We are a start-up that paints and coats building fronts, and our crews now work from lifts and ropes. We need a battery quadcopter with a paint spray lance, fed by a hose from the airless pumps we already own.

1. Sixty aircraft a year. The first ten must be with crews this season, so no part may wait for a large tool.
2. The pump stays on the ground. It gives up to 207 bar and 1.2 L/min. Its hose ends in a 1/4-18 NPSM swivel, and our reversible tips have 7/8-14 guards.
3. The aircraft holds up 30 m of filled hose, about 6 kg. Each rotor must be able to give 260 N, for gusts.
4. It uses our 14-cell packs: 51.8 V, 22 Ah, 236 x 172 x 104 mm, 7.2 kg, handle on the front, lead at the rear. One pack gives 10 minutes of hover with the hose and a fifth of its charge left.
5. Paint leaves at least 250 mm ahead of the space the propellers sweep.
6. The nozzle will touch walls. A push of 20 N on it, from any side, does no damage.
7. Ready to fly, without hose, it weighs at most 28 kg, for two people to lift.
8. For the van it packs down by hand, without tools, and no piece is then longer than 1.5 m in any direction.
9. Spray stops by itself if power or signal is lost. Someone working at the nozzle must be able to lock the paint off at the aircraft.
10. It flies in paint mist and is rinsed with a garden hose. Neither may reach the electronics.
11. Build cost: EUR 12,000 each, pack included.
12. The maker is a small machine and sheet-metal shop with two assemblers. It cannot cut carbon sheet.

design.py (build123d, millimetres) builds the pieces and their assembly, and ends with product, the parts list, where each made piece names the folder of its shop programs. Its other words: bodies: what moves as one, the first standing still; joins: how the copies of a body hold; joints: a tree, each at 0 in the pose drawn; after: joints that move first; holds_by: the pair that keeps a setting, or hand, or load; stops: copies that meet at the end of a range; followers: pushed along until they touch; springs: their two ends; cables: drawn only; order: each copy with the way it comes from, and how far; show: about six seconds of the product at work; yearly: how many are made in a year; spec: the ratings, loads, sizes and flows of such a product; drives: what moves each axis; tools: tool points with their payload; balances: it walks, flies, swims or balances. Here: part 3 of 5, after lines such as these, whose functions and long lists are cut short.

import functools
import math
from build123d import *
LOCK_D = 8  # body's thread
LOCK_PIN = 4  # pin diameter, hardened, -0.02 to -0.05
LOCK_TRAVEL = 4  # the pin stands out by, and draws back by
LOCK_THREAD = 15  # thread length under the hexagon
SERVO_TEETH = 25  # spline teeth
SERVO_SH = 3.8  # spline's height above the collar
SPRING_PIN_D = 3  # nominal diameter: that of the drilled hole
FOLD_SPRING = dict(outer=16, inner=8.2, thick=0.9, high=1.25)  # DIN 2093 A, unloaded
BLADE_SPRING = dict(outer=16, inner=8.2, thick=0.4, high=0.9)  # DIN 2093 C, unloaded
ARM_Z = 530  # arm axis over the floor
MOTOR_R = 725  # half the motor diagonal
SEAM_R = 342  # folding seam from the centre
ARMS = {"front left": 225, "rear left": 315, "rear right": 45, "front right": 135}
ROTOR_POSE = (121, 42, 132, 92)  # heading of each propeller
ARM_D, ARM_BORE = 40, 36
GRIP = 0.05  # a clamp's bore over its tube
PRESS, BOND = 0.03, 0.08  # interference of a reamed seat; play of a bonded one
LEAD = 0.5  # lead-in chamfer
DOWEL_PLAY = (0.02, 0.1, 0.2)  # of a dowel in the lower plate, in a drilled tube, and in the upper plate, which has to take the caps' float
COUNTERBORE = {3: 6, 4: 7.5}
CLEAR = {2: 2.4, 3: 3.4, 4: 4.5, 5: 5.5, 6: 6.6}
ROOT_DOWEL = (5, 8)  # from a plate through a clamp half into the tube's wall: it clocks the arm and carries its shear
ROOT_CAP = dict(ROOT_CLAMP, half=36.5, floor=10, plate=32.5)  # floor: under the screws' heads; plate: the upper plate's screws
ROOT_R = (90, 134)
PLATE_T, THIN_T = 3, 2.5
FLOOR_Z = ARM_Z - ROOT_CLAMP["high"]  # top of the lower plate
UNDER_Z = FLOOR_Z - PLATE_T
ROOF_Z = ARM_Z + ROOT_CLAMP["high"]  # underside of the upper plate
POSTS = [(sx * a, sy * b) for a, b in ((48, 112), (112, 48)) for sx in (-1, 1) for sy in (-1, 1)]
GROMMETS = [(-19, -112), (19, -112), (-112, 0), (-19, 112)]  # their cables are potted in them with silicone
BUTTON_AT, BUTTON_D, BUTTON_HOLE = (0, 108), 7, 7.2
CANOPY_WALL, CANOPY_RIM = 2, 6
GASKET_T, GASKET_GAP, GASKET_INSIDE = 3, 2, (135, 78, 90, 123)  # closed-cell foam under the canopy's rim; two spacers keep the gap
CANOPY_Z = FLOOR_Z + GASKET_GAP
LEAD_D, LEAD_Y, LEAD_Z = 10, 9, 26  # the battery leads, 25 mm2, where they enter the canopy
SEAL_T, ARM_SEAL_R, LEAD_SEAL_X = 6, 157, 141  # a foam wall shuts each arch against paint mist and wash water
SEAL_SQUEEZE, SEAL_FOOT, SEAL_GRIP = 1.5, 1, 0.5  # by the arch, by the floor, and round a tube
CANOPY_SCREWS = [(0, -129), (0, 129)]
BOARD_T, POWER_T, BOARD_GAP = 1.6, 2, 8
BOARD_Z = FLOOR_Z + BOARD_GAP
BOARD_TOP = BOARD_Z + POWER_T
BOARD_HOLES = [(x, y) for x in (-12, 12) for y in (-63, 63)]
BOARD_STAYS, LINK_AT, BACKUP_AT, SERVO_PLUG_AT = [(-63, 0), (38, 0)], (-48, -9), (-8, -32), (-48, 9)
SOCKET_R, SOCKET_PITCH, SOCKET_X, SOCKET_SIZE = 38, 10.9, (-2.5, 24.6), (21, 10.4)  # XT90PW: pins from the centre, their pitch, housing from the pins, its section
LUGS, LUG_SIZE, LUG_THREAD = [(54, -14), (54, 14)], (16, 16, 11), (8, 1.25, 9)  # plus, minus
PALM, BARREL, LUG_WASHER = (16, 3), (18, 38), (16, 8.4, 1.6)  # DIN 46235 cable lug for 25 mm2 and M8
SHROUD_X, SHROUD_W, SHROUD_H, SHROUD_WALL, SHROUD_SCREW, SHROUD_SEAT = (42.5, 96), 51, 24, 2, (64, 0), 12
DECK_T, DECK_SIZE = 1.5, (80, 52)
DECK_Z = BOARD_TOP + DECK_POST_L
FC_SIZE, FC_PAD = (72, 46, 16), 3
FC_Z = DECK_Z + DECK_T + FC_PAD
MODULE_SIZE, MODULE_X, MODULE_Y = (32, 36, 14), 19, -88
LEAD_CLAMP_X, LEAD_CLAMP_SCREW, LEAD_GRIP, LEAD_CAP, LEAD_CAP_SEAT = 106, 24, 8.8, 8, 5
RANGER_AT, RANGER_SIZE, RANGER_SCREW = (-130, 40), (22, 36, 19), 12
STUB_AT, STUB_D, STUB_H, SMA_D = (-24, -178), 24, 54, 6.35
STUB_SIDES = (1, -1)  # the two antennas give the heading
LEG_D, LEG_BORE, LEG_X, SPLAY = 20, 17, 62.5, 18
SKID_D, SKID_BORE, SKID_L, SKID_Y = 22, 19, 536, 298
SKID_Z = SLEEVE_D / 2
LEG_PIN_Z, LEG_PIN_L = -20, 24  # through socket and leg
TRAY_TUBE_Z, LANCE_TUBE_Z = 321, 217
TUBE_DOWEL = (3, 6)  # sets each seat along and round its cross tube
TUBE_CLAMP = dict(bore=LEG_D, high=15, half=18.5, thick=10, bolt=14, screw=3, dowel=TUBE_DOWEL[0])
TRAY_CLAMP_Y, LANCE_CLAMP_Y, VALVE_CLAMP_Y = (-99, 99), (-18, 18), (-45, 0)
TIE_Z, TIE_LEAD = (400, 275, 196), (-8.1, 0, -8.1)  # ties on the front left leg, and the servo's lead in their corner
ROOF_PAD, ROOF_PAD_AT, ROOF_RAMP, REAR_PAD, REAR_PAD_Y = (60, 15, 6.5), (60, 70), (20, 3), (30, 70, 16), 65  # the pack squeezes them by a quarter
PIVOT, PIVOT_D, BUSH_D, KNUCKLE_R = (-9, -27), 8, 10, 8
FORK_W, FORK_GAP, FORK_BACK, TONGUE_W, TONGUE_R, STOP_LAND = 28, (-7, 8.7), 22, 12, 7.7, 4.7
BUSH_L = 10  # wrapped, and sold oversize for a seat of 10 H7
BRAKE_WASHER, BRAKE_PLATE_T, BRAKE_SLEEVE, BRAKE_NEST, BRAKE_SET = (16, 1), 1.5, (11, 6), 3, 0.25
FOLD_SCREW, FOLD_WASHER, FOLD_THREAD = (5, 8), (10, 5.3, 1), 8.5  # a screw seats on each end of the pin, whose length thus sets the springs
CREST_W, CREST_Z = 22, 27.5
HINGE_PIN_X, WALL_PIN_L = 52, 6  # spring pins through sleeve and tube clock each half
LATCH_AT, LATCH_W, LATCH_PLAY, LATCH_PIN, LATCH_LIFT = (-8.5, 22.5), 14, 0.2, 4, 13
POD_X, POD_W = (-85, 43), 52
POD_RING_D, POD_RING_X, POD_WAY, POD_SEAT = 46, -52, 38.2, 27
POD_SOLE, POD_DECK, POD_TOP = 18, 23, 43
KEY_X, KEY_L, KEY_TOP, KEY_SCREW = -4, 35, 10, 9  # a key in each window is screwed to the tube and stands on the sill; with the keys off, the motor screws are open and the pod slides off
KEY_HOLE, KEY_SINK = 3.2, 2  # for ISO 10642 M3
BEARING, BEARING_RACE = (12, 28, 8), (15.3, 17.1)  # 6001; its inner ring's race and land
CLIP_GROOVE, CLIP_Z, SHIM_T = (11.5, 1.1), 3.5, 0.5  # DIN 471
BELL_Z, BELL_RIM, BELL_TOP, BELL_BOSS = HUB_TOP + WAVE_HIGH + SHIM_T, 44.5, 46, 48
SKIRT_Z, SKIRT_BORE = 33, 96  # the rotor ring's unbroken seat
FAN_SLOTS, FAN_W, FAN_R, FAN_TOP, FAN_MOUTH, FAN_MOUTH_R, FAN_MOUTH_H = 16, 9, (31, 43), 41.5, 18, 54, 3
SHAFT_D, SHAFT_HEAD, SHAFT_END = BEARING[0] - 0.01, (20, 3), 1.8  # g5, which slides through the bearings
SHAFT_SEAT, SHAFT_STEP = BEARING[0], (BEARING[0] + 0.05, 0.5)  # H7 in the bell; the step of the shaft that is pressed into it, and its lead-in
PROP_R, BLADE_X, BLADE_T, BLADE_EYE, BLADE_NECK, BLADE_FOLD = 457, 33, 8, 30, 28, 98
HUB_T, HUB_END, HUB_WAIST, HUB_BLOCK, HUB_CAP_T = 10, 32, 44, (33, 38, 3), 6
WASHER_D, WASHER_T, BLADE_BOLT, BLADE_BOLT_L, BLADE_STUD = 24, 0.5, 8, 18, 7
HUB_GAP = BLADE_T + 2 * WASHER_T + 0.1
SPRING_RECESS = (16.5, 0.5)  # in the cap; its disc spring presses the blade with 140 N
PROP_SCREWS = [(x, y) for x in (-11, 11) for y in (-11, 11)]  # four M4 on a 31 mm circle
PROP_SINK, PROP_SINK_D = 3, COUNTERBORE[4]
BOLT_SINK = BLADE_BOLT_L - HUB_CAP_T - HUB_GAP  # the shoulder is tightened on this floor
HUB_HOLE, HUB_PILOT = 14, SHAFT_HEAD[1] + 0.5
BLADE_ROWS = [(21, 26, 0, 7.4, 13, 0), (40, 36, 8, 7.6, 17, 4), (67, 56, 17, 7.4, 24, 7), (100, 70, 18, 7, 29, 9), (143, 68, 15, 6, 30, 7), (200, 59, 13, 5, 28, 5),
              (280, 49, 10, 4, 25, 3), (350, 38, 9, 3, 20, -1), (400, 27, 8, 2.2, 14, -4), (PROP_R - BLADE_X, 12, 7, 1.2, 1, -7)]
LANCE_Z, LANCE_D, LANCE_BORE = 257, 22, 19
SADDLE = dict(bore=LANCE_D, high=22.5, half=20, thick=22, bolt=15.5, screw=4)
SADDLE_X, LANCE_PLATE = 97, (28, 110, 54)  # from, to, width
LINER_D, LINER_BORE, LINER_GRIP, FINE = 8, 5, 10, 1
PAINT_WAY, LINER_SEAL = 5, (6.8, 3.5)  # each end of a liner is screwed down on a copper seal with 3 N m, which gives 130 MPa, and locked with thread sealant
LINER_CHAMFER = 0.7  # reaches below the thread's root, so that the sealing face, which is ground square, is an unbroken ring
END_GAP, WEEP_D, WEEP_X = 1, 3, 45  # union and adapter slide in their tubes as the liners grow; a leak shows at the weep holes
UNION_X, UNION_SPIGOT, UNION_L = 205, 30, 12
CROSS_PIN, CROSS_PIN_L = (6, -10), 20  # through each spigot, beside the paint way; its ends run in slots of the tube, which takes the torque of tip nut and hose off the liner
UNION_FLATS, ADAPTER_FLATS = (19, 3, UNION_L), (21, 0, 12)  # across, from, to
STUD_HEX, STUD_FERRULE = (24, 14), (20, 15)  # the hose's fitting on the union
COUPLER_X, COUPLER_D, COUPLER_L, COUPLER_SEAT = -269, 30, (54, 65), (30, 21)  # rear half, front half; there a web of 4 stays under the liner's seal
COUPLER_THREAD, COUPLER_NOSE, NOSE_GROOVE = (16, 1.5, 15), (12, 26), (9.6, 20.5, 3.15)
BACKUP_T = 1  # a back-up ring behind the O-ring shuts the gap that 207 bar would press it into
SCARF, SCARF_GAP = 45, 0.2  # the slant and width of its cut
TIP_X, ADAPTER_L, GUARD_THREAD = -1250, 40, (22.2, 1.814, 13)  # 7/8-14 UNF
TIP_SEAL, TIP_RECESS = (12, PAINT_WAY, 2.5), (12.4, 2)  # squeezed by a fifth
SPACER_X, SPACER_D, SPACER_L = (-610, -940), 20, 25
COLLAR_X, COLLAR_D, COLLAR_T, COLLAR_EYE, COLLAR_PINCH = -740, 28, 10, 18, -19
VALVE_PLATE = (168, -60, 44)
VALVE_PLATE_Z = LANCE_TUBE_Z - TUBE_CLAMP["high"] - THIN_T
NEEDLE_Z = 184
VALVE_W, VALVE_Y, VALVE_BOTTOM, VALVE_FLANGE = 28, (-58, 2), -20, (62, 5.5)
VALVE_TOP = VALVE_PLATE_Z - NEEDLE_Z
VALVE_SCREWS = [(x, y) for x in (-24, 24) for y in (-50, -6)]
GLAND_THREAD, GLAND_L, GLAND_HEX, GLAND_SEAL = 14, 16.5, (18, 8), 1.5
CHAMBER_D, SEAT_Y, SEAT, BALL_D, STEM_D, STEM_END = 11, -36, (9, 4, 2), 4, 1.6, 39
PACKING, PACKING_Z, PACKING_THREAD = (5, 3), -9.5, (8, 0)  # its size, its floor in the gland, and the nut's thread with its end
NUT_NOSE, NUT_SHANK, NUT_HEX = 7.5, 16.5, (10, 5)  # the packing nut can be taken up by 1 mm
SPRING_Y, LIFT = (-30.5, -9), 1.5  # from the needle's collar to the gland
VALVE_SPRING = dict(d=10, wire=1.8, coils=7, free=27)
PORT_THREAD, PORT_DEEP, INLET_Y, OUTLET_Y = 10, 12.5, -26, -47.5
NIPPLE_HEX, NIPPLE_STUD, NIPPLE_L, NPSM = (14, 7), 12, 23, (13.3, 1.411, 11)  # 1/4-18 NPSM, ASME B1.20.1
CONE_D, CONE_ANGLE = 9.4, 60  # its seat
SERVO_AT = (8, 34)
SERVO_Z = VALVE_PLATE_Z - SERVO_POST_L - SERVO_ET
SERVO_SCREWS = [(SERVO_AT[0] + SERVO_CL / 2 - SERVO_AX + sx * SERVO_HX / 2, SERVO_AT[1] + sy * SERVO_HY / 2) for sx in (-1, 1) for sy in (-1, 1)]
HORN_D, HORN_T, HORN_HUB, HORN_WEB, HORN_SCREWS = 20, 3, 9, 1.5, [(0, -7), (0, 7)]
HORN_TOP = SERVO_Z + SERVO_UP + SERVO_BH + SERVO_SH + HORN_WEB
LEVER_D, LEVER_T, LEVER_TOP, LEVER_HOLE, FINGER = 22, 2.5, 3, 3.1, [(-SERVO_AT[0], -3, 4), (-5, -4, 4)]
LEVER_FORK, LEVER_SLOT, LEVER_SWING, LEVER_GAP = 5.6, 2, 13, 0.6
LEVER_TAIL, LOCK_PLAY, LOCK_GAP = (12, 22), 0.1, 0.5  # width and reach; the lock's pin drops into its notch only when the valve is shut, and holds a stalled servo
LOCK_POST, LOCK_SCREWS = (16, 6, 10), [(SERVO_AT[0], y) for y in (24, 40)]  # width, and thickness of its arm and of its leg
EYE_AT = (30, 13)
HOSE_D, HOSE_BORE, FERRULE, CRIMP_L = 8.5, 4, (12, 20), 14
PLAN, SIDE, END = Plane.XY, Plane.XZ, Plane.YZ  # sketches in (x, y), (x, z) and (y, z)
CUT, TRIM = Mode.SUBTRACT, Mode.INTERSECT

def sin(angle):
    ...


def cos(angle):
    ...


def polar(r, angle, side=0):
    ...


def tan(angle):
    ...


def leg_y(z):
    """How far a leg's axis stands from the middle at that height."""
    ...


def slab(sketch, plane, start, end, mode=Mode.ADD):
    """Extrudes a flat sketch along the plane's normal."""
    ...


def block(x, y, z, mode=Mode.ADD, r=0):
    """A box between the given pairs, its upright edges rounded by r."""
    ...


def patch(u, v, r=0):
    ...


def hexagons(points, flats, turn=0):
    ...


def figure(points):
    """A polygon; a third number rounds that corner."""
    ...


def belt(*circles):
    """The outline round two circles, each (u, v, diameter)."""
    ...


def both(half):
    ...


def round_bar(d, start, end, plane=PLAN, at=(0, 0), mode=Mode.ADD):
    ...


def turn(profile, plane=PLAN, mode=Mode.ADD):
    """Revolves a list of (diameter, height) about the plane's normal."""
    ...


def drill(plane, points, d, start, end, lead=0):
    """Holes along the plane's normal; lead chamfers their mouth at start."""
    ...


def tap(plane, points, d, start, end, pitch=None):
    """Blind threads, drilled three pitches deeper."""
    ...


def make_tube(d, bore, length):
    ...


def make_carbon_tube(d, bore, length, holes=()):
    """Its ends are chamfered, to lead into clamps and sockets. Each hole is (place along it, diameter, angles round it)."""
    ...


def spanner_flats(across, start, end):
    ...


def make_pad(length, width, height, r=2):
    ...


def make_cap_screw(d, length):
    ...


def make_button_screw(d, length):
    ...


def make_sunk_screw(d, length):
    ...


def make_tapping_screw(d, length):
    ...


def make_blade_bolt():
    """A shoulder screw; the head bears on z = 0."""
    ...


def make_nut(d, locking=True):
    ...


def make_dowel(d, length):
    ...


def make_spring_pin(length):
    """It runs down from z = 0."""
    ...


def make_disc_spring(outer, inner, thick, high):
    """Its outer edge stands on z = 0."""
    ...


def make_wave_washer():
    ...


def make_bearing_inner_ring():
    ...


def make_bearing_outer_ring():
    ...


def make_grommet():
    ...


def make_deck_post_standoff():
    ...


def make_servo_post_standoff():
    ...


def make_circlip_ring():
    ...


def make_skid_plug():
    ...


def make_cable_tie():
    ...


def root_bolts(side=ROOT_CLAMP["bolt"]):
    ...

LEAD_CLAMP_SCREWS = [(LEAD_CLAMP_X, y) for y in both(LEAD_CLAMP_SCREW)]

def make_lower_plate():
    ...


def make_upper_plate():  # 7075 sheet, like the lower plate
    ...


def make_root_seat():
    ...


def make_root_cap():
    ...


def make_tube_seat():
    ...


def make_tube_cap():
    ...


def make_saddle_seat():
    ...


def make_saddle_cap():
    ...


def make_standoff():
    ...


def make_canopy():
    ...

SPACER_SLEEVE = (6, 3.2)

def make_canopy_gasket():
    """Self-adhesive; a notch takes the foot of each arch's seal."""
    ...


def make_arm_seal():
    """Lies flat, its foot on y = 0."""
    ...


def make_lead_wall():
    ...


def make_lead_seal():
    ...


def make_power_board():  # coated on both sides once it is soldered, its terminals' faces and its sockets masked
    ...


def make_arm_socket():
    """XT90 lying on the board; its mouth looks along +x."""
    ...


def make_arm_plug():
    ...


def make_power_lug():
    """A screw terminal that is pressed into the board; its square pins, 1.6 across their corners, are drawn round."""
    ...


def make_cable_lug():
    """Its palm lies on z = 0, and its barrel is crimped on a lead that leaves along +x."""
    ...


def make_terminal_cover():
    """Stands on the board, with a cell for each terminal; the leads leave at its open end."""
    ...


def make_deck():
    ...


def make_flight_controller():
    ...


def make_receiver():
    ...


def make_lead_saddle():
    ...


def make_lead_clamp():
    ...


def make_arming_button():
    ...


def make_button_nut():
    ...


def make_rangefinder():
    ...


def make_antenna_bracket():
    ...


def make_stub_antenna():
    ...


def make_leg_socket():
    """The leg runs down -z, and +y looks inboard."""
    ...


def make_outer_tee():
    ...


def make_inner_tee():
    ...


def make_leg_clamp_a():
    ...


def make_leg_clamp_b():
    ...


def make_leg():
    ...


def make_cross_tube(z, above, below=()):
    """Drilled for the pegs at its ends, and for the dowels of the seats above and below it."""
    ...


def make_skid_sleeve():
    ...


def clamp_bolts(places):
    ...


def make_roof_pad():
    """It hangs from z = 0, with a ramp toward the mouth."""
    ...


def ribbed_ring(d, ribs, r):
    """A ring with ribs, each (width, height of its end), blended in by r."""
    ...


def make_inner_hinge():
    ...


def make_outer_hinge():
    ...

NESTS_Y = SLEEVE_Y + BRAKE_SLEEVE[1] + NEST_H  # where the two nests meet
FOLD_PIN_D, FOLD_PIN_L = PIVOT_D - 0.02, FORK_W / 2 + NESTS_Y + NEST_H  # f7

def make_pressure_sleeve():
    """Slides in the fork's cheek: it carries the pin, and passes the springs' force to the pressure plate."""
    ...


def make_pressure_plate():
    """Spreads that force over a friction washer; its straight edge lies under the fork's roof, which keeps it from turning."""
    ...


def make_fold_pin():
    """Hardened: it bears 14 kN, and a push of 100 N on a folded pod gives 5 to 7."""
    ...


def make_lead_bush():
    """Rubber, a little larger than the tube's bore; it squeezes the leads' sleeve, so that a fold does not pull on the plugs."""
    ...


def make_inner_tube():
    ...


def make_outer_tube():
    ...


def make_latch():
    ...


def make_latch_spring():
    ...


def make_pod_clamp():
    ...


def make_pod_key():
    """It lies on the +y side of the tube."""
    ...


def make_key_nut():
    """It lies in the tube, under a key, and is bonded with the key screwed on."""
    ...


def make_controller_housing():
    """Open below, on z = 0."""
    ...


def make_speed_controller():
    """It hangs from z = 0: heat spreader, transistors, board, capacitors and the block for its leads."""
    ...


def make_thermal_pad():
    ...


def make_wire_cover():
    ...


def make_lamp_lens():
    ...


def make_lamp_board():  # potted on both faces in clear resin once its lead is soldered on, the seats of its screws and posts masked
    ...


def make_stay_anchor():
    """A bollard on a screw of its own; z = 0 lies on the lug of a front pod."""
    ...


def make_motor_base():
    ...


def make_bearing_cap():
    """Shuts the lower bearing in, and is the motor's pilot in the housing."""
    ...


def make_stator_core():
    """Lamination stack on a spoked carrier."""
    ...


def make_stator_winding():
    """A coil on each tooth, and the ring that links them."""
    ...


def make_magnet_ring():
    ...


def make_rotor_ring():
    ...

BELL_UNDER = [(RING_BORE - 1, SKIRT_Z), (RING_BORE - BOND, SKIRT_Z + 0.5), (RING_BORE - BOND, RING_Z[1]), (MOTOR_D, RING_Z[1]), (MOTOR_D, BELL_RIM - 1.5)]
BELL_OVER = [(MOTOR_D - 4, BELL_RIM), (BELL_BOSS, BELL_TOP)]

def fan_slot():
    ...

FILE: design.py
def make_bell():
    """Its fan slots open at the rim, above the skirt that the rotor ring is bonded on."""
    with BuildPart() as bell:
        turn([(SHAFT_SEAT, BELL_Z), (SKIRT_BORE, BELL_Z), (SKIRT_BORE, SKIRT_Z), *BELL_UNDER, *BELL_OVER, (SHAFT_SEAT + 1, BELL_TOP), (SHAFT_SEAT, BELL_TOP - 0.5)])
        for k in range(FAN_SLOTS):
            slab(fan_slot(), PLAN.rotated((0, 0, 360 * k / FAN_SLOTS)), BELL_Z, FAN_TOP, CUT)
        drill(PLAN, [polar(FAN_MOUTH_R, 360 * k / FAN_SLOTS) for k in range(FAN_SLOTS)], FAN_MOUTH, FAN_TOP - FAN_MOUTH_H, FAN_TOP)
        drill(PLAN, PROP_SCREWS, 4, BELL_Z, BELL_TOP)
    return bell.part


def shaft_profile(stock=0):
    d, step, (head, high) = SHAFT_D + 2 * stock, SHAFT_STEP[0] + 2 * stock, SHAFT_HEAD
    return [(BEARING[0] - 1, SHAFT_END), (d, SHAFT_END + 0.5 + stock), (d, BELL_Z - SHAFT_STEP[1]), (step, BELL_Z), (step, BELL_TOP),
            (head - 0.04, BELL_TOP), (head - 0.04, BELL_TOP + high - 0.5), (head - 1.04, BELL_TOP + high)]


SHAFT_GROOVES = [(CLIP_GROOVE[0], CLIP_Z + 1 - CLIP_GROOVE[1], CLIP_GROOVE[1]), (BEARING[0] - 0.6, BELL_TOP - 1.5, 1.5)]  # circlip; grinding relief


def make_rotor_shaft():
    with BuildPart() as shaft:
        turn([(0, SHAFT_END), *shaft_profile(), (0, BELL_TOP + SHAFT_HEAD[1])])
        for d, z, width in SHAFT_GROOVES:
            turn([(d, z), (BEARING[0] + 1, z), (BEARING[0] + 1, z + width), (d, z + width)], mode=CUT)
    return shaft.part


# ================================================================ propeller
BLADE_PIVOTS = [(x, 0) for x in both(BLADE_X)]


def hub_outline(end, waist):
    with BuildSketch() as outline:
        for x in both(BLADE_X):
            add(belt((0, 0, waist), (x, 0, end)))
    return outline.sketch


def hub_block():
    return patch(both(HUB_BLOCK[0] / 2), both(HUB_BLOCK[1] / 2), HUB_BLOCK[2])


def make_propeller_hub():
    with BuildPart() as hub:
        slab(hub_outline(HUB_END, HUB_WAIST + 6), PLAN, 0, HUB_T)
        slab(hub_block(), PLAN, HUB_T, HUB_T + HUB_GAP)
        drill(PLAN, [(0, 0)], SHAFT_HEAD[0], 0, HUB_PILOT, LEAD)
        drill(PLAN, [(0, 0)], HUB_HOLE, 0, HUB_T + HUB_GAP)
        drill(PLAN, PROP_SCREWS, CLEAR[4], 0, HUB_T + HUB_GAP)
        drill(PLAN, BLADE_PIVOTS, 6, 0, HUB_T)
        drill(PLAN, BLADE_PIVOTS, BLADE_BOLT, HUB_T, HUB_T - BOLT_SINK)
    return hub.part


def cap_outline():
    with BuildSketch() as outline:
        add(belt((-BLADE_X, 0, WASHER_D + 2), (BLADE_X, 0, WASHER_D + 2)))
        add(hub_block())
        fillet(outline.vertices().filter_by(lambda v: abs(abs(v.X) - HUB_BLOCK[0] / 2) < 0.01 and abs(v.Y) < WASHER_D / 2 + 1.1), 2.2)
    return outline.sketch


def make_hub_cap():
    with BuildPart() as cap:
        slab(cap_outline(), PLAN, 0, HUB_CAP_T)
        drill(PLAN, [(0, 0)], HUB_HOLE, 0, HUB_CAP_T)
        drill(PLAN, PROP_SCREWS, CLEAR[4], 0, HUB_CAP_T)
        drill(PLAN, PROP_SCREWS, PROP_SINK_D, HUB_CAP_T - PROP_SINK, HUB_CAP_T)
        drill(PLAN, BLADE_PIVOTS, BLADE_BOLT, HUB_CAP_T, 0, 0.3)
        drill(PLAN, BLADE_PIVOTS, SPRING_RECESS[0], 0, SPRING_RECESS[1])
    return cap.part


def airfoil(x, chord, twist, thick, nose, high):
    """A cambered section across the blade; the nose looks along +y."""
    camber, round_root = 0.045 * chord * min(twist / 10, 1), max(0, 1 - twist / 12) * (x < 60)
    def point(t, side):
        foil = 5 * (0.2969 * t ** 0.5 - 0.126 * t - 0.3516 * t ** 2 + 0.2843 * t ** 3 - 0.1036 * t ** 4)
        rise = 4 * camber * t * (1 - t) + side * thick * (foil * (1 - round_root) + round_root * math.sqrt(t * (1 - t)))
        return (x, nose - t * chord * cos(twist) - rise * sin(twist), high - t * chord * sin(twist) + rise * cos(twist))
    stations = (0.03, 0.12, 0.3, 0.55, 0.8, 0.95)
    tips = [(x, nose, high), (x, nose - chord * cos(twist), high - chord * sin(twist))]
    return Face(Wire([Edge.make_spline([tips[0], *[point(t, side) for t in stations], tips[1]], parameters=[0, *[t ** 0.5 for t in stations], 1]) for side in (1, -1)]))


@functools.cache
def make_blade_ccw():
    with BuildPart() as blade:
        loft([airfoil(*row) for row in BLADE_ROWS])
        round_bar(BLADE_EYE, *both(BLADE_T / 2))
        block((0, BLADE_ROWS[0][0] + 2), both(BLADE_NECK / 2), both(BLADE_T / 2))
        drill(PLAN, [(0, 0)], BLADE_BOLT + 0.05, *both(BLADE_T / 2))
    return blade.part


def make_blade_cw():
    with BuildPart() as blade:
        add(make_blade_ccw())
        mirror(about=Plane.XZ, mode=Mode.REPLACE)
    return blade.part


# ================================================================ lance: turned pieces stand along z
def lance_plate_outline():
    return patch(LANCE_PLATE[:2], both(LANCE_PLATE[2] / 2), 4)


SADDLE_BOLTS = [(SADDLE_X, y) for y in both(SADDLE["bolt"])]


def make_lance_plate():
    with BuildPart() as plate:
        slab(lance_plate_outline(), PLAN, 0, THIN_T)
        drill(PLAN, clamp_bolts(LANCE_CLAMP_Y)[4:], CLEAR[3], 0, THIN_T)
        drill(PLAN, SADDLE_BOLTS, CLEAR[4], 0, THIN_T)
    return plate.part


SPIGOT_D, TUBE_SEAT_D = LANCE_BORE - 0.1, LANCE_D + 0.1  # sliding, bonded
SPIGOT = [(SPIGOT_D - 1.5, -UNION_SPIGOT), (SPIGOT_D, 0.75 - UNION_SPIGOT), (SPIGOT_D, 0)]
LINER_THREAD, LINER_FLOOR = LINER_GRIP + 1.5, LINER_GRIP + LINER_SEAL[1]
UNION_OUTSIDE = [*SPIGOT, (LANCE_D, 0), (LANCE_D, UNION_L - 0.5), (LANCE_D - 1, UNION_L)]


def liner_port(mouth):
    """A liner's thread, and under it the flat floor for its seal."""
    drill(PLAN, [(0, 0)], LINER_D, mouth, mouth + LINER_THREAD)
    drill(PLAN, [(0, 0)], LINER_D - FINE, mouth, mouth + LINER_FLOOR)


def make_lance_union():
    """Ends the rear tube at z = 0; the liner and the hose screw into it."""
    with BuildPart() as union:
        turn([(0, -UNION_SPIGOT), *UNION_OUTSIDE, (0, UNION_L)])
        spanner_flats(*UNION_FLATS)
        liner_port(-UNION_SPIGOT)
        drill(SIDE, [CROSS_PIN], SPRING_PIN_D, *both(LANCE_D / 2))
        drill(PLAN, [(0, 0)], PAINT_WAY, -UNION_SPIGOT, UNION_L)
        tap(PLAN, [(0, 0)], PORT_THREAD, UNION_L, UNION_L - PORT_DEEP, FINE)
    return union.part


def coupler_barrel(length):
    return [(COUPLER_D - 1.6, -length), (COUPLER_D, 0.8 - length), (COUPLER_D, -0.5), (COUPLER_D - 1, 0)]


def coupler_socket(length, seat):
    drill(PLAN, [(0, 0)], TUBE_SEAT_D, -length, seat - length, LEAD)
    liner_port(seat - length)
    drill(PLAN, [(0, 0)], PAINT_WAY, -length, length)


NOSE_D = COUPLER_NOSE[0] - 0.04

PLUG_OUTSIDE = [(COUPLER_THREAD[0], 0), (COUPLER_THREAD[0], COUPLER_THREAD[2] - 1.2), (COUPLER_THREAD[0] - 2.4, COUPLER_THREAD[2]), (NOSE_D, COUPLER_THREAD[2]), (NOSE_D, COUPLER_NOSE[1] - 1), (NOSE_D - 1, COUPLER_NOSE[1])]
PLUG_GROOVES = [(COUPLER_THREAD[0] - 2.3, 0, 3.15), NOSE_GROOVE]  # thread relief; O-ring 9.5 x 1.5 and its back-up ring


def make_coupler_plug():
    """The rear half; its shoulder lies on z = 0."""
    with BuildPart() as plug:
        turn([(0, -COUPLER_L[0]), *coupler_barrel(COUPLER_L[0]), *PLUG_OUTSIDE, (0, COUPLER_NOSE[1])])
        for d, z, width in PLUG_GROOVES:
            turn([(d, z), (COUPLER_D, z), (COUPLER_D, z + width), (d, z + width)], mode=CUT)
        coupler_socket(COUPLER_L[0], COUPLER_SEAT[0])
    return plug.part


def make_backup_ring():
    """Its scarf cut opens to pass over the plug's nose."""
    with BuildPart() as ring:
        round_bar(COUPLER_NOSE[0], 0, BACKUP_T)
        drill(PLAN, [(0, 0)], NOSE_GROOVE[0], 0, BACKUP_T)
        slab(patch((0, COUPLER_NOSE[0]), both(BACKUP_T)), PLAN.offset(BACKUP_T / 2).rotated((SCARF, 0, 0)), *both(SCARF_GAP / 2), CUT)
    return ring.part


NUT_THREAD = COUPLER_THREAD[2] + 1.3
NUT_INSIDE = [(COUPLER_THREAD[0] - COUPLER_THREAD[1], -NUT_THREAD - 2.5), (COUPLER_NOSE[0] + 1.4, -NUT_THREAD - 2.5), (COUPLER_NOSE[0], -NUT_THREAD - 3.7), (COUPLER_NOSE[0], -COUPLER_NOSE[1] - 0.5)]


def make_coupler_socket():
    """The front half; its mouth lies on z = 0."""
    with BuildPart() as socket:
        turn([(0, -COUPLER_L[1]), *coupler_barrel(COUPLER_L[1]), (0, 0)])
        drill(PLAN, [(0, 0)], COUPLER_THREAD[0], 0, -NUT_THREAD)
        turn([(0, 0), (NUT_INSIDE[0][0], 0), *NUT_INSIDE, (0, NUT_INSIDE[-1][1])], mode=CUT)
        coupler_socket(COUPLER_L[1], COUPLER_SEAT[1])
    return socket.part


ADAPTER_THREAD_Z = ADAPTER_L - GUARD_THREAD[2]
ADAPTER_OUTSIDE = [*SPIGOT, (24, 0), (24, ADAPTER_THREAD_Z - 4), (GUARD_THREAD[0], ADAPTER_THREAD_Z - 4), (GUARD_THREAD[0], ADAPTER_L - 1.4), (GUARD_THREAD[0] - 2.8, ADAPTER_L)]
ADAPTER_RELIEF = (GUARD_THREAD[0] - 2.8, ADAPTER_THREAD_Z - 4, 4)


def make_tip_adapter():
    d, z, width = ADAPTER_RELIEF
    with BuildPart() as adapter:
        turn([(0, -UNION_SPIGOT), *ADAPTER_OUTSIDE, (0, ADAPTER_L)])
        turn([(d, z), (30, z), (30, z + width), (d, z + width)], mode=CUT)
        spanner_flats(*ADAPTER_FLATS)
        liner_port(-UNION_SPIGOT)
        drill(SIDE, [CROSS_PIN], SPRING_PIN_D, *both(LANCE_D / 2))
        drill(PLAN, [(0, 0)], PAINT_WAY, -UNION_SPIGOT, ADAPTER_L)
        drill(PLAN, [(0, 0)], TIP_RECESS[0], ADAPTER_L, ADAPTER_L - TIP_RECESS[1])
    return adapter.part


TIP_Z, TIP_D, TIP_WAY, TIP_SADDLE = 10, 10, 2.5, 8


def make_tip_guard():
    """Hand nut, body and two horns; the adapter's end lies on z = 0."""
    with BuildPart() as guard:
        turn([(GUARD_THREAD[0], -11), (30, -11, 1), (30, 4, 1), (22, 4), (22, 19), (12, 19), (PAINT_WAY, TIP_Z), (TIP_SADDLE + GRIP, TIP_Z), (TIP_SADDLE + GRIP, 0), (GUARD_THREAD[0], 0)])
        for s in (-1, 1):
            slab(figure([(s * 6, 17), (s * 10.5, 17), (s * 24, 44, 1), (s * 20, 46, 1)]), SIDE, -9, 9)
        drill(END, [(0, TIP_Z)], TIP_D, -12, 12)
    return guard.part


def make_tip_saddle():
    """The hand nut presses it, through the gasket, on the tip's barrel, which it seals and holds."""
    with BuildPart() as saddle:
        round_bar(TIP_SADDLE, 0, TIP_Z)
        drill(END, [(0, TIP_Z)], TIP_D, *both(TIP_SADDLE))
        drill(PLAN, [(0, 0)], TIP_WAY, 0, TIP_Z)
    return saddle.part


def make_spray_tip():
    with BuildPart() as tip:
        round_bar(TIP_D, -11, 18, END, (0, TIP_Z))
        block((16, 30), both(2.5), (TIP_Z - 10, TIP_Z + 14), r=2)
        drill(PLAN, [(0, 0)], TIP_WAY, 0, TIP_Z + 3.5)
        drill(PLAN, [(0, 0)], 0.43, 0, TIP_Z + TIP_D)  # 0.017 inch
    return tip.part


REAR_TUBE = (COUPLER_X + COUPLER_L[0] - COUPLER_SEAT[0], UNION_X - END_GAP)
FRONT_TUBE = (TIP_X + END_GAP, COUPLER_X - COUPLER_L[1] + COUPLER_SEAT[1])
REAR_LINER = (REAR_TUBE[0] - LINER_GRIP, UNION_X - UNION_SPIGOT + LINER_GRIP)
FRONT_LINER = (TIP_X + UNION_SPIGOT - LINER_GRIP, FRONT_TUBE[1] + LINER_GRIP)


def make_lance_tube(start, end, pin):
    """Its weep hole looks down. The cross pin stands at pin; the tube is turned until its slots meet the pin's hole, before its bond in the coupler sets."""
    with BuildPart() as tube:
        add(make_carbon_tube(LANCE_D, LANCE_BORE, end - start, [(WEEP_X, WEEP_D, [270])]))
        slab(belt(*[(CROSS_PIN[0], pin - start + z, SPRING_PIN_D + DOWEL_PLAY[1]) for z in both(END_GAP)]), SIDE, *both(LANCE_D), CUT)
    return tube.part


def make_liner(start, end):
    length, face = end - start, LINER_D - 2 * LINER_CHAMFER
    with BuildPart() as liner:
        turn([(LINER_BORE, 0), (face, 0), (LINER_D, LINER_CHAMFER), (LINER_D, length - LINER_CHAMFER), (face, length), (LINER_BORE, length)])
    return liner.part


def make_rear_liner():
    return make_liner(*REAR_LINER)


def make_front_liner():
    return make_liner(*FRONT_LINER)


def make_liner_spacer():
    """Foam, a little larger than the lance's bore."""
    return make_tube(SPACER_D, LINER_D, SPACER_L)


COLLAR_LUG, COLLAR_SLIT, STAY_HOLE = 12, 2, 5


def collar_outline():
    return ribbed_ring(COLLAR_D, [(COLLAR_LUG, COLLAR_PINCH - 5), (COLLAR_LUG - 4, COLLAR_EYE + 5)], 2.2)


def make_stay_collar():
    with BuildPart() as collar:
        slab(collar_outline(), END, *both(COLLAR_T / 2))
        drill(END, [(0, 0)], LANCE_D + GRIP, COLLAR_T / 2, -COLLAR_T / 2, LEAD)
        block(both(COLLAR_T), both(COLLAR_SLIT / 2), (COLLAR_PINCH - 6, 0), CUT)
        drill(SIDE, [(0, COLLAR_EYE)], STAY_HOLE, -10, 10)
        drill(SIDE, [(0, COLLAR_PINCH)], CLEAR[3], 0, 10)
        drill(SIDE, [(0, COLLAR_PINCH)], 3, -10, 0)
    return collar.part


# ================================================================ valve
def valve_plate_outline():
    return patch(both(VALVE_PLATE[0] / 2), VALVE_PLATE[1:], 4)


def make_valve_plate():
    with BuildPart() as plate:
        slab(valve_plate_outline(), PLAN, 0, THIN_T)
        drill(PLAN, clamp_bolts(VALVE_CLAMP_Y) + SERVO_SCREWS + LOCK_SCREWS, CLEAR[3], 0, THIN_T)
        drill(PLAN, VALVE_SCREWS, CLEAR[4], 0, THIN_T)
        drill(PLAN, [EYE_AT], CLEAR[6], 0, THIN_T)
    return plate.part


SEAT_BORE = SEAT[0] + BOND


def valve_flange():
    return patch(both(VALVE_FLANGE[0] / 2), VALVE_Y, 3)


def make_valve_body():
    face, seat = -VALVE_Y[1], -SEAT_Y  # along the side plane's normal, which is -y
    with BuildPart() as body:
        block(both(VALVE_W / 2), VALVE_Y, (VALVE_BOTTOM, VALVE_TOP), r=2)
        slab(valve_flange(), PLAN, VALVE_TOP - VALVE_FLANGE[1], VALVE_TOP)
        drill(PLAN, VALVE_SCREWS, 4, 0, VALVE_TOP)
        tap(SIDE, [(0, 0)], GLAND_THREAD, face, face + GLAND_L, FINE)
        drill(SIDE, [(0, 0)], CHAMBER_D, face, seat)
        drill(SIDE, [(0, 0)], SEAT_BORE, seat, seat + SEAT[1])
        drill(SIDE, [(0, 0)], PAINT_WAY, seat, -OUTLET_Y)
        tap(PLAN, [(0, INLET_Y)], PORT_THREAD, VALVE_BOTTOM, VALVE_BOTTOM + PORT_DEEP, FINE)
        tap(END, [(OUTLET_Y, 0)], PORT_THREAD, VALVE_W / 2, VALVE_W / 2 - PORT_DEEP, FINE)
    return body.part


GLAND_Y = VALVE_Y[1] + GLAND_SEAL  # its shoulder
GLAND_OUTSIDE = [(GLAND_THREAD - 1.4, -GLAND_L), (GLAND_THREAD, 0.7 - GLAND_L), (GLAND_THREAD, 0)]
GLAND_RELIEF = (GLAND_THREAD - 1.4, -2, 2)
STEM_GUIDE, STEM_WAY = STEM_D + 0.1, 2.2  # in the packing nut, and through the gland
GLAND_RECESS = (VALVE_SPRING["d"] + 0.5, SPRING_Y[1] - GLAND_Y)  # the spring's seat, and the needle's stop
GLAND_CORE = (PACKING_THREAD[0] - FINE, PACKING_THREAD[1] - 2)


def make_gland():
    """Its shoulder lies on z = 0; the packing and its nut go in from outside."""
    (flats, high), (d, z, width) = GLAND_HEX, GLAND_RELIEF
    with BuildPart() as gland:
        turn([(0, -GLAND_L), *GLAND_OUTSIDE, (0, 0)])
        turn([(d, z), (20, z), (20, z + width), (d, z + width)], mode=CUT)
        slab(hexagons([(0, 0)], flats), PLAN, 0, high)
        drill(PLAN, [(0, 0)], GLAND_RECESS[0], -GLAND_L, GLAND_RECESS[1])
        for bore, end in (PACKING_THREAD, GLAND_CORE, (PACKING[0], PACKING_Z), (STEM_WAY, -GLAND_L)):
            drill(PLAN, [(0, 0)], bore, high, end)
    return gland.part


def make_packing():
    d, length = PACKING
    with BuildPart() as packing:
        turn([(STEM_D, 0), (d - 1.2, 0), (d, 0.6), (d, length), (STEM_D, length)])
    return packing.part


NUT_OUTSIDE = [(PACKING[0] - 0.1, 0), (PACKING[0] - 0.1, NUT_NOSE), (PACKING_THREAD[0] - 1.4, NUT_NOSE), (PACKING_THREAD[0], NUT_NOSE + 0.7), (PACKING_THREAD[0], NUT_SHANK)]
NUT_RELIEF, NUT_MOUTH = (PACKING_THREAD[0] - 1.4, NUT_SHANK - 2, 2), (3, NUT_NOSE + 2)


def make_packing_nut():
    """Its nose, on z = 0, squeezes the packing and guides the needle."""
    (flats, high), (d, z, width) = NUT_HEX, NUT_RELIEF
    with BuildPart() as nut:
        turn([(0, 0), *NUT_OUTSIDE, (0, NUT_SHANK)])
        turn([(d, z), (20, z), (20, z + width), (d, z + width)], mode=CUT)
        slab(hexagons([(0, 0)], flats), PLAN, NUT_SHANK, NUT_SHANK + high)
        for bore, end in (NUT_MOUTH, (STEM_GUIDE, 0)):
            drill(PLAN, [(0, 0)], bore, NUT_SHANK + high, end)
    return nut.part


def make_valve_spring():
    return make_tube(VALVE_SPRING["d"], VALVE_SPRING["d"] - 2 * VALVE_SPRING["wire"], SPRING_Y[1] - SPRING_Y[0])


def make_needle():
    """Along z, which is the valve's y."""
    ball, collar = SEAT_Y + math.sqrt(BALL_D ** 2 - SEAT[2] ** 2) / 2, SPRING_Y[0]
    with BuildPart() as needle:
        turn([(0, ball), (3, ball), (3, collar - 1.5), (9.4, collar - 1.5), (9.4, collar), (5, collar), (5, SPRING_Y[1] - LIFT), (STEM_D, SPRING_Y[1] - LIFT), (STEM_D, STEM_END), (0, STEM_END)])
        with Locations((0, 0, ball)):
            Sphere(BALL_D / 2)
    return needle.part


NIPPLE_STUD_SIDE = [(PORT_THREAD - 1.4, -NIPPLE_STUD), (PORT_THREAD, 0.7 - NIPPLE_STUD), (PORT_THREAD, 0)]
NIPPLE_HOSE_SIDE = [(NPSM[0], NIPPLE_HEX[1]), (NPSM[0], NIPPLE_L - 1), (NPSM[0] - 2, NIPPLE_L)]
NIPPLE_RELIEFS = [(PORT_THREAD - 1.4, -2, 2), (NPSM[0] - 2, NIPPLE_HEX[1], NIPPLE_L - NPSM[2] - NIPPLE_HEX[1])]


def cone_seat(z, deep):
    return [(0, z), (CONE_D, z), (CONE_D - 2 * deep * tan(CONE_ANGLE / 2), z - deep), (0, z - deep)]


def make_nipple():
    """Its shoulder lies on z = 0."""
    with BuildPart() as nipple:
        turn([(0, -NIPPLE_STUD), *NIPPLE_STUD_SIDE, *NIPPLE_HOSE_SIDE, (0, NIPPLE_L)])
        for d, z, width in NIPPLE_RELIEFS:
            turn([(d, z), (20, z), (20, z + width), (d, z + width)], mode=CUT)
        slab(hexagons([(0, 0)], NIPPLE_HEX[0]), PLAN, 0, NIPPLE_HEX[1])
        drill(PLAN, [(0, 0)], PAINT_WAY, -NIPPLE_STUD, NIPPLE_L)
        turn(cone_seat(NIPPLE_L, CONE_D / 2 / tan(CONE_ANGLE / 2) - 1), mode=CUT)
    return nipple.part


HORN_CORE, HORN_BORE, HORN_TOOTH = 5.5, 6, 0.22
# mates with a servo's 25-tooth spline
HORN_SPLINE = [polar(d / 2, 360 * k / SERVO_TEETH, side * HORN_TOOTH / 2) for k in range(SERVO_TEETH) for d, side in ((HORN_BORE, -1), (HORN_CORE, -1), (HORN_CORE, 1), (HORN_BORE, 1))]


def make_servo_horn():
    """Its top lies on z = 0, and its web on the spline's end."""
    foot = 0.4 - SERVO_SH - HORN_WEB
    with BuildPart() as horn:
        turn([(3.2, 0), (HORN_D, 0), (HORN_D, -HORN_T), (HORN_HUB, -HORN_T), (HORN_HUB, foot), (3.2, foot)])
        slab(figure(HORN_SPLINE), PLAN, foot, -HORN_WEB, CUT)
        drill(PLAN, HORN_SCREWS, 3, -HORN_T, 0)
    return horn.part


LEVER_Z = HORN_TOP - NEEDLE_Z


def lever_outline():
    (width, reach), notch = LEVER_TAIL, LOCK_PIN + LOCK_PLAY
    with BuildSketch() as outline:
        add(patch(both(width / 2), (0, reach)))
        Circle(reach, mode=TRIM)
        Circle(LEVER_D / 2)
        fillet(outline.vertices().filter_by(lambda v: 0 < v.Y < LEVER_D / 2), 5.5)
        add(belt((0, reach - LOCK_TRAVEL, notch), (0, reach + notch, notch)), mode=CUT)
    return outline.sketch


def make_valve_lever():
    """A disc on the horn, with a forked finger that straddles the needle, at z = 0, and a notched tail for the lock."""
    with BuildPart() as lever:
        slab(lever_outline(), PLAN, LEVER_Z, LEVER_Z + LEVER_T)
        slab(belt(*FINGER), PLAN, LEVER_Z + LEVER_T, LEVER_TOP)
        block((-LEVER_D, -LEVER_FORK), both(LEVER_D), both(LEVER_SLOT / 2), CUT)
        drill(PLAN, [(0, 0)], COUNTERBORE[4], LEVER_Z, LEVER_Z + LEVER_T)
        drill(PLAN, HORN_SCREWS, LEVER_HOLE, LEVER_Z, LEVER_Z + LEVER_T)
    return lever.part


LOCK_Y, LOCK_Z = SERVO_AT[1] + LEVER_TAIL[1] + LOCK_GAP + LOCK_THREAD, HORN_TOP + LEVER_T / 2  # the seat of the lock's hexagon
LOCK_DROP = VALVE_PLATE_Z - LOCK_Z
LOCK_POST_SCREWS = [(0, y - LOCK_Y) for _, y in LOCK_SCREWS]


def lock_post_section():
    (width, arm, leg), start = LOCK_POST, LOCK_POST_SCREWS[0][1] - 5
    return figure([(start, 0), (start, -arm), (-leg, -arm, 5.5), (-leg, -LOCK_DROP - width / 2), (0, -LOCK_DROP - width / 2), (0, 0, 3)])


def make_lock_post():
    """Hangs under the valve plate, and holds the index plunger that locks the lever before anyone works at the tip; its outer face lies on y = 0."""
    with BuildPart() as post:
        slab(lock_post_section(), END, *both(LOCK_POST[0] / 2))
        drill(PLAN, LOCK_POST_SCREWS, 3, -LOCK_POST[1], 0)
        drill(SIDE, [(0, -LOCK_DROP)], LOCK_D, 0, LOCK_POST[2])
    return post.part


NIPPLE_X = VALVE_W / 2 + 1  # behind its sealing ring
SWIVEL_X = NIPPLE_X + NIPPLE_L
HOSE_END_X = UNION_X + UNION_L + 1
STUD_END_L = STUD_HEX[1] + STUD_FERRULE[1]
HOSE_PATH = [(SWIVEL_X + 10 + FERRULE[1], OUTLET_Y, NEEDLE_Z), (116, -41, 180), (177, -30, 149), (220, -22, 119), (268, -15, 102), (320, -8, 128), (336, -3, 178), (323, -1, 217), (290, 0, 247), (HOSE_END_X + STUD_END_L, 0, LANCE_Z)]


def make_swivel_end():
    """Swivel nut and ferrule; the nipple's end lies on z = 0."""
    with BuildPart() as end:
        slab(hexagons([(0, 0)], 17), PLAN, -10, 10)
        round_bar(FERRULE[0], 10, 10 + FERRULE[1])
        drill(PLAN, [(0, 0)], NPSM[0], -10, 0)
        turn(cone_seat(0, 3))
        drill(PLAN, [(0, 0)], HOSE_BORE, -10, 10 + FERRULE[1])
        drill(PLAN, [(0, 0)], HOSE_D, 10 + FERRULE[1] - CRIMP_L, 10 + FERRULE[1])
    return end.part


def make_stud_end():
    """Stud, hexagon and ferrule; its shoulder lies on z = 0."""
    flats, high = STUD_HEX
    with BuildPart() as end:
        slab(hexagons([(0, 0)], flats, 30), PLAN, 0, high)
        turn([(0, 0), (flats - 1, 0), (flats + 4, 2.5), (flats + 4, high - 2.5), (flats - 1, high), (0, high)], mode=TRIM)
        round_bar(PORT_THREAD, -NIPPLE_STUD, 0)
        round_bar(STUD_FERRULE[0], high, STUD_END_L)
        drill(PLAN, [(0, 0)], HOSE_BORE, -NIPPLE_STUD, STUD_END_L)
        drill(PLAN, [(0, 0)], HOSE_D, STUD_END_L - CRIMP_L, STUD_END_L)
    return end.part


def make_whip_hose():
    with BuildPart() as hose:
        with BuildLine(mode=Mode.PRIVATE) as path:
            Spline(*HOSE_PATH, tangents=[(1, 0, 0), (-1, 0, 0)], tangent_scalars=(1, 1))
        with BuildSketch(Plane(HOSE_PATH[0], z_dir=(1, 0, 0))):
            Circle(HOSE_D / 2)
            Circle(HOSE_BORE / 2, mode=CUT)
        sweep(path=path.line, is_frenet=True)
        for x, y, z in (HOSE_PATH[0], HOSE_PATH[-1]):
            round_bar(HOSE_D, x - CRIMP_L, x, END, (y, z))
            drill(END, [(y, z)], HOSE_BORE, x - CRIMP_L, x)
    return hose.part


# ================================================================ places
UP, DOWN, AFT, FORE, RIGHT, LEFT = (0, 0, 1), (0, 0, -1), (1, 0, 0), (-1, 0, 0), (0, 1, 0), (0, -1, 0)


def at(x, y, z, way=UP):
    """A place whose z axis looks that way."""
    return Plane((x, y, z), x_dir=RIGHT if way[0] else AFT, z_dir=way).location


def on_lance(x, way=AFT):
    return at(x, 0, LANCE_Z, way)


def on_needle(y):
    return at(0, y, NEEDLE_Z, RIGHT)


def on_legs(z, upright=False):
    """The four legs at a height, left side first; +y looks inboard, and z runs up the leg unless upright."""
    return [side * Pos(x, -leg_y(z), z) * Rot(0 if upright else -SPLAY, 0, 0) for side in SIDES for x in both(LEG_X)]


SIDES = [Rot(0, 0, 0), Rot(0, 0, 180)]
UNDER = Rot(180, 0, 0)  # a clamp's lower half
ARM = [Pos(0, 0, ARM_Z) * Rot(0, 0, angle) for angle in ARMS.values()]
HINGE = [arm * Pos(SEAM_R, 0, 0) for arm in ARM]
POD = [arm * Pos(MOTOR_R, 0, 0) for arm in ARM]
MOTOR = [pod * Pos(0, 0, POD_TOP) for pod in POD]
ROTOR = [motor * Rot(0, 0, pose - angle) for motor, pose, angle in zip(MOTOR, ROTOR_POSE, ARMS.values())]
HUB = [rotor * Pos(0, 0, BELL_TOP) for rotor in ROTOR]
BLADE = [[hub * Rot(0, 0, angle) * Pos(BLADE_X, 0, HUB_T + WASHER_T + BLADE_T / 2) for angle in (0, 180)] for hub in HUB]
LAMP = [pod * Pos(POD_X[1], 0, 0) for pod in POD]
SOCKET = [Rot(0, 0, angle) * Pos(SOCKET_R, 0, BOARD_TOP) for angle in ARMS.values()]
LEG_TOP, LEG_FOOT, TIES = on_legs(UNDER_Z), on_legs(SKID_Z), [on_legs(z)[0] * Rot(0, 0, 180) * Rot(-90, 0, 0) for z in TIE_Z]
YOKE = on_legs(TRAY_TUBE_Z, True) + on_legs(LANCE_TUBE_Z, True)
TUBE_CLAMPS = [Pos(x, y, z) * Rot(0, 0, 90) * Rot(flip, 0, 0)  # their seats, under the tray and the lance plates and over the valve plate
               for z, places, flip in ((TRAY_TUBE_Z, TRAY_CLAMP_Y, 0), (LANCE_TUBE_Z, LANCE_CLAMP_Y, 0), (LANCE_TUBE_Z, VALVE_CLAMP_Y, 180)) for x in both(LEG_X) for y in places]
LANCE_PLATE_Z = LANCE_TUBE_Z + TUBE_CLAMP["high"]
PORTS = [at(NIPPLE_X - 1, OUTLET_Y, NEEDLE_Z, AFT), at(0, INLET_Y, NEEDLE_Z + VALVE_BOTTOM, DOWN)]
GUARD = on_lance(TIP_X - ADAPTER_L, FORE) * Rot(0, 0, 90)
MODULE_Z = ROOF_Z + THIN_T
NEEDLE_WASHER_Y = SERVO_AT[1] + FINGER[0][1] + FINGER[0][2] / 2 + LEVER_GAP
SERVO_PLACE = Pos(*SERVO_AT, SERVO_Z) * Rot(0, 0, 180)
ROOT = [arm * Pos(r, 0, 0) for arm in ARM for r in ROOT_R]
KEY = [pod * Pos(KEY_X, 0, 0) * side for pod in POD for side in SIDES]
STUB = [Pos(STUB_AT[0], side * STUB_AT[1], 0) * Rot(0, 0, 90 - 90 * side) for side in STUB_SIDES]
LUG_TOP = BOARD_TOP + LUG_SIZE[2]
PIVOT_AXIS = [hinge * at(PIVOT[0], 0, PIVOT[1], RIGHT) for hinge in HINGE]
FOLD_SPRINGS = [Pos(0, 0, NESTS_Y) * flip * Pos(0, 0, k * FOLD_SPRING["thick"]) for flip, step in ((UNDER, -1), (Location(), 1)) for k in range(BRAKE_NEST)[::step]]
FOLD_PIN_ENDS = [Pos(0, 0, -FORK_W / 2) * UNDER, Pos(0, 0, FOLD_PIN_L - FORK_W / 2)]
KEY_SCREW_Y = (POD_RING_D - KEY_HOLE - 2 * KEY_SINK + 2.24 * 3) / 2
CROSS_PIN_X = (UNION_X + CROSS_PIN[1], TIP_X - CROSS_PIN[1])
LOCK = at(SERVO_AT[0], LOCK_Y, LOCK_Z, RIGHT)
LINER_SEALS = [x for start, end in (REAR_LINER, FRONT_LINER) for x in (start - LINER_SEAL[1], end)]


if __name__ == "__main__":
    m3, m4, button = (lambda length: make_cap_screw(3, length)), (lambda length: make_cap_screw(4, length)), make_button_screw
    root_seat, root_cap, tube_seat, tube_cap, saddle_seat, saddle_cap = make_root_seat(), make_root_cap(), make_tube_seat(), make_tube_cap(), make_saddle_seat(), make_saddle_cap()
    standoff, grommet, tube = make_standoff(), make_grommet(), make_carbon_tube
    arm_socket, arm_plug, power_lug, receiver = make_arm_socket(), make_arm_plug(), make_power_lug(), make_receiver()
    cable_lug, lug_washer, stub_bracket, stub_antenna = make_cable_lug(), make_tube(*LUG_WASHER), make_antenna_bracket(), make_stub_antenna()
    root_dowel, tube_dowel, wall_pin, leg_pin = make_dowel(*ROOT_DOWEL), make_dowel(*TUBE_DOWEL), make_spring_pin(WALL_PIN_L), make_spring_pin(LEG_PIN_L)
    board_spacer, deck_post, servo_post = make_tube(*SPACER_SLEEVE, BOARD_GAP), make_deck_post_standoff(), make_servo_post_standoff()
    leg_socket, outer_tee, inner_tee, leg_clamp_a, leg_clamp_b = make_leg_socket(), make_outer_tee(), make_inner_tee(), make_leg_clamp_a(), make_leg_clamp_b()
    leg, skid, sleeve, skid_plug = make_leg(), tube(SKID_D, SKID_BORE, SKID_L), make_skid_sleeve(), make_skid_plug()
    tray_tube, lance_tube = make_cross_tube(TRAY_TUBE_Z, TRAY_CLAMP_Y), make_cross_tube(LANCE_TUBE_Z, LANCE_CLAMP_Y, VALVE_CLAMP_Y)
    sunk_screw, tee_screw, keeper_screw = make_sunk_screw(4, 10), make_tapping_screw(2.9, 13), make_tapping_screw(2.9, 6.5)
    cable_tie, roof_pad, rear_pad, servo_washer = make_cable_tie(), make_roof_pad(), make_pad(*REAR_PAD), make_tube(7, 3.2, 0.5)
    inner_tube, outer_tube, lead_bush, pod_key = make_inner_tube(), make_outer_tube(), make_lead_bush(), make_pod_key()
    key_nut, key_screw, cross_pin = make_key_nut(), make_sunk_screw(3, 10), make_spring_pin(CROSS_PIN_L)
    arm_seal, canopy_spacer, pressure_plate = make_arm_seal(), make_tube(*SPACER_SLEEVE, GASKET_GAP), make_pressure_plate()
    inner_hinge, outer_hinge, latch, latch_spring = make_inner_hinge(), make_outer_hinge(), make_latch(), make_latch_spring()
    fold_bush, fold_pin, latch_pin = make_tube(BUSH_D + PRESS, PIVOT_D + 0.04, BUSH_L), make_fold_pin(), make_dowel(LATCH_PIN, CREST_W)
    fold_washer, brake_washer, pressure_sleeve = make_tube(*FOLD_WASHER), make_tube(BRAKE_WASHER[0], PIVOT_D + 0.2, BRAKE_WASHER[1]), make_pressure_sleeve()
    fold_spring, blade_spring, wave_washer, liner_seal = make_disc_spring(**FOLD_SPRING), make_disc_spring(**BLADE_SPRING), make_wave_washer(), make_tube(LINER_SEAL[0], PAINT_WAY, LINER_SEAL[1])
    pod_clamp, housing, esc, thermal_pad, wire_cover = make_pod_clamp(), make_controller_housing(), make_speed_controller(), make_thermal_pad(), make_wire_cover()
    lens, lamp_board, tapping_screw, anchor = make_lamp_lens(), make_lamp_board(), make_tapping_screw(2.2, 6.5), make_stay_anchor()
    base, cap, core, winding = make_motor_base(), make_bearing_cap(), make_stator_core(), make_stator_winding()
    magnets, ring, bell, shaft = make_magnet_ring(), make_rotor_ring(), make_bell(), make_rotor_shaft()
    inner_ring, outer_ring, shim, circlip = make_bearing_inner_ring(), make_bearing_outer_ring(), make_tube(18, BEARING[0] + 0.05, SHIM_T), make_circlip_ring()

    hub, hub_cap, blade_cw, blade_ccw = make_propeller_hub(), make_hub_cap(), make_blade_cw(), make_blade_ccw()
    washer, blade_bolt = make_tube(WASHER_D, BLADE_BOLT + 0.1, WASHER_T), make_blade_bolt()
    lance_plate, spacer, nipple, port_seal = make_lance_plate(), make_liner_spacer(), make_nipple(), make_tube(14, 10.2, 1)

    assembly = Compound(children=[
        Pos(0, 0, UNDER_Z) * make_lower_plate(),  # Lower plate-1
        Pos(0, 0, ROOF_Z) * make_upper_plate(),  # Upper plate-1
        *[place * UNDER * root_seat for place in ROOT],  # Root seat
        *[place * root_cap for place in ROOT],  # Root cap
        *[place * flip * Pos(0, 0, ARM_BORE / 2) * root_dowel for flip in (UNDER, Location()) for place in ROOT],  # Root dowel
        *[Pos(x, y, ARM_Z + ROOT_CAP["floor"]) * m4(20) for x, y in root_bolts()],  # Root bolt
        *[at(x, y, z, way) * button(4, 12) for z, way, side in ((UNDER_Z, DOWN, ROOT_CAP["bolt"]), (MODULE_Z, UP, ROOT_CAP["plate"])) for x, y in root_bolts(side)],  # Root screw
        *[Pos(x, y, FLOOR_Z) * standoff for x, y in POSTS],  # Standoff
        *[at(x, y, z, way) * button(3, 10) for z, way in ((UNDER_Z, DOWN), (MODULE_Z, UP)) for x, y in POSTS],  # Standoff screw
        *[Pos(x, y, FLOOR_Z) * grommet for x, y in GROMMETS],  # Grommet
        Pos(0, 0, FLOOR_Z) * make_canopy_gasket(),  # Canopy gasket-1
        *[arm * at(ARM_SEAL_R, 0, FLOOR_Z - SEAL_FOOT - ARM_Z, AFT) * arm_seal for arm in ARM],  # Arm seal
        at(LEAD_SEAL_X, 0, FLOOR_Z - SEAL_FOOT, AFT) * make_lead_seal(),  # Lead seal-1
        at(LEAD_SEAL_X, 0, FLOOR_Z, AFT) * make_lead_wall(),  # Lead wall-1
        *[Pos(x, y, FLOOR_Z) * canopy_spacer for x, y in CANOPY_SCREWS],  # Canopy spacer
        Pos(0, 0, CANOPY_Z) * make_canopy(),  # Canopy-1
        *[Pos(x, y, CANOPY_Z + CANOPY_WALL) * button(3, 12) for x, y in CANOPY_SCREWS],  # Canopy screw
        *[at(x, y, UNDER_Z, DOWN) * make_nut(3) for x, y in CANOPY_SCREWS],  # Canopy nut

        Pos(0, 0, BOARD_Z) * make_power_board(),  # Power board-1
        *[place * arm_socket for place in SOCKET],  # Arm socket
        *[place * Pos(SOCKET_X[1], 0, 0) * arm_plug for place in SOCKET],  # Arm plug
        *[Pos(x, y, BOARD_TOP) * power_lug for x, y in LUGS],  # Power lug
        *[Pos(x, y, LUG_TOP) * cable_lug for x, y in LUGS],  # Cable lug
        *[Pos(x, y, LUG_TOP + PALM[1]) * lug_washer for x, y in LUGS],  # Lug washer
        *[Pos(x, y, LUG_TOP + PALM[1] + LUG_WASHER[2]) * button(8, 12) for x, y in LUGS],  # Lug screw
        Pos(0, 0, BOARD_TOP) * make_terminal_cover(),  # Terminal cover-1
        Pos(*SHROUD_SCREW, BOARD_TOP + SHROUD_SEAT) * m3(30),  # Terminal cover screw-1
        at(*SHROUD_SCREW, UNDER_Z, DOWN) * make_nut(3),  # Terminal cover nut-1
        *[Pos(x, y, FLOOR_Z) * board_spacer for x, y in [*BOARD_HOLES, *BOARD_STAYS, SHROUD_SCREW]],  # Board spacer
        *[at(x, y, UNDER_Z, DOWN) * m3(20) for x, y in BOARD_HOLES + BOARD_STAYS],  # Board screw
        *[Pos(x, y, BOARD_TOP) * make_nut(3) for x, y in BOARD_STAYS],  # Board nut
        *[Pos(x, y, BOARD_TOP) * deck_post for x, y in BOARD_HOLES],  # Deck post
        Pos(0, 0, DECK_Z) * make_deck(),  # Deck-1
        *[Pos(x, y, DECK_Z + DECK_T) * button(3, 8) for x, y in BOARD_HOLES],  # Deck screw
        Pos(0, 0, DECK_Z + DECK_T) * make_pad(FC_SIZE[0] - 6, FC_SIZE[1] - 6, FC_PAD),  # Damping pad-1
        Pos(0, 0, FC_Z) * make_flight_controller(),  # Flight controller-1
        Pos(-MODULE_X, MODULE_Y, MODULE_Z) * receiver,  # Satellite receiver-1
        Pos(MODULE_X, MODULE_Y, MODULE_Z) * receiver,  # Radio-1
        Pos(LEAD_CLAMP_X, 0, FLOOR_Z + LEAD_Z) * make_lead_saddle(),  # Lead saddle-1
        Pos(LEAD_CLAMP_X, 0, FLOOR_Z + LEAD_Z) * make_lead_clamp(),  # Lead clamp-1
        *[Pos(x, y, FLOOR_Z + LEAD_Z + LEAD_CAP_SEAT) * m3(40) for x, y in LEAD_CLAMP_SCREWS],  # Lead clamp screw
        *[at(x, y, UNDER_Z, DOWN) * make_nut(3) for x, y in LEAD_CLAMP_SCREWS],  # Lead clamp nut
        at(*BUTTON_AT, UNDER_Z, DOWN) * make_arming_button(),  # Arming button-1
        Pos(*BUTTON_AT, FLOOR_Z) * make_button_nut(),  # Button nut-1
        Pos(*RANGER_AT, UNDER_Z) * make_rangefinder(),  # Rangefinder-1
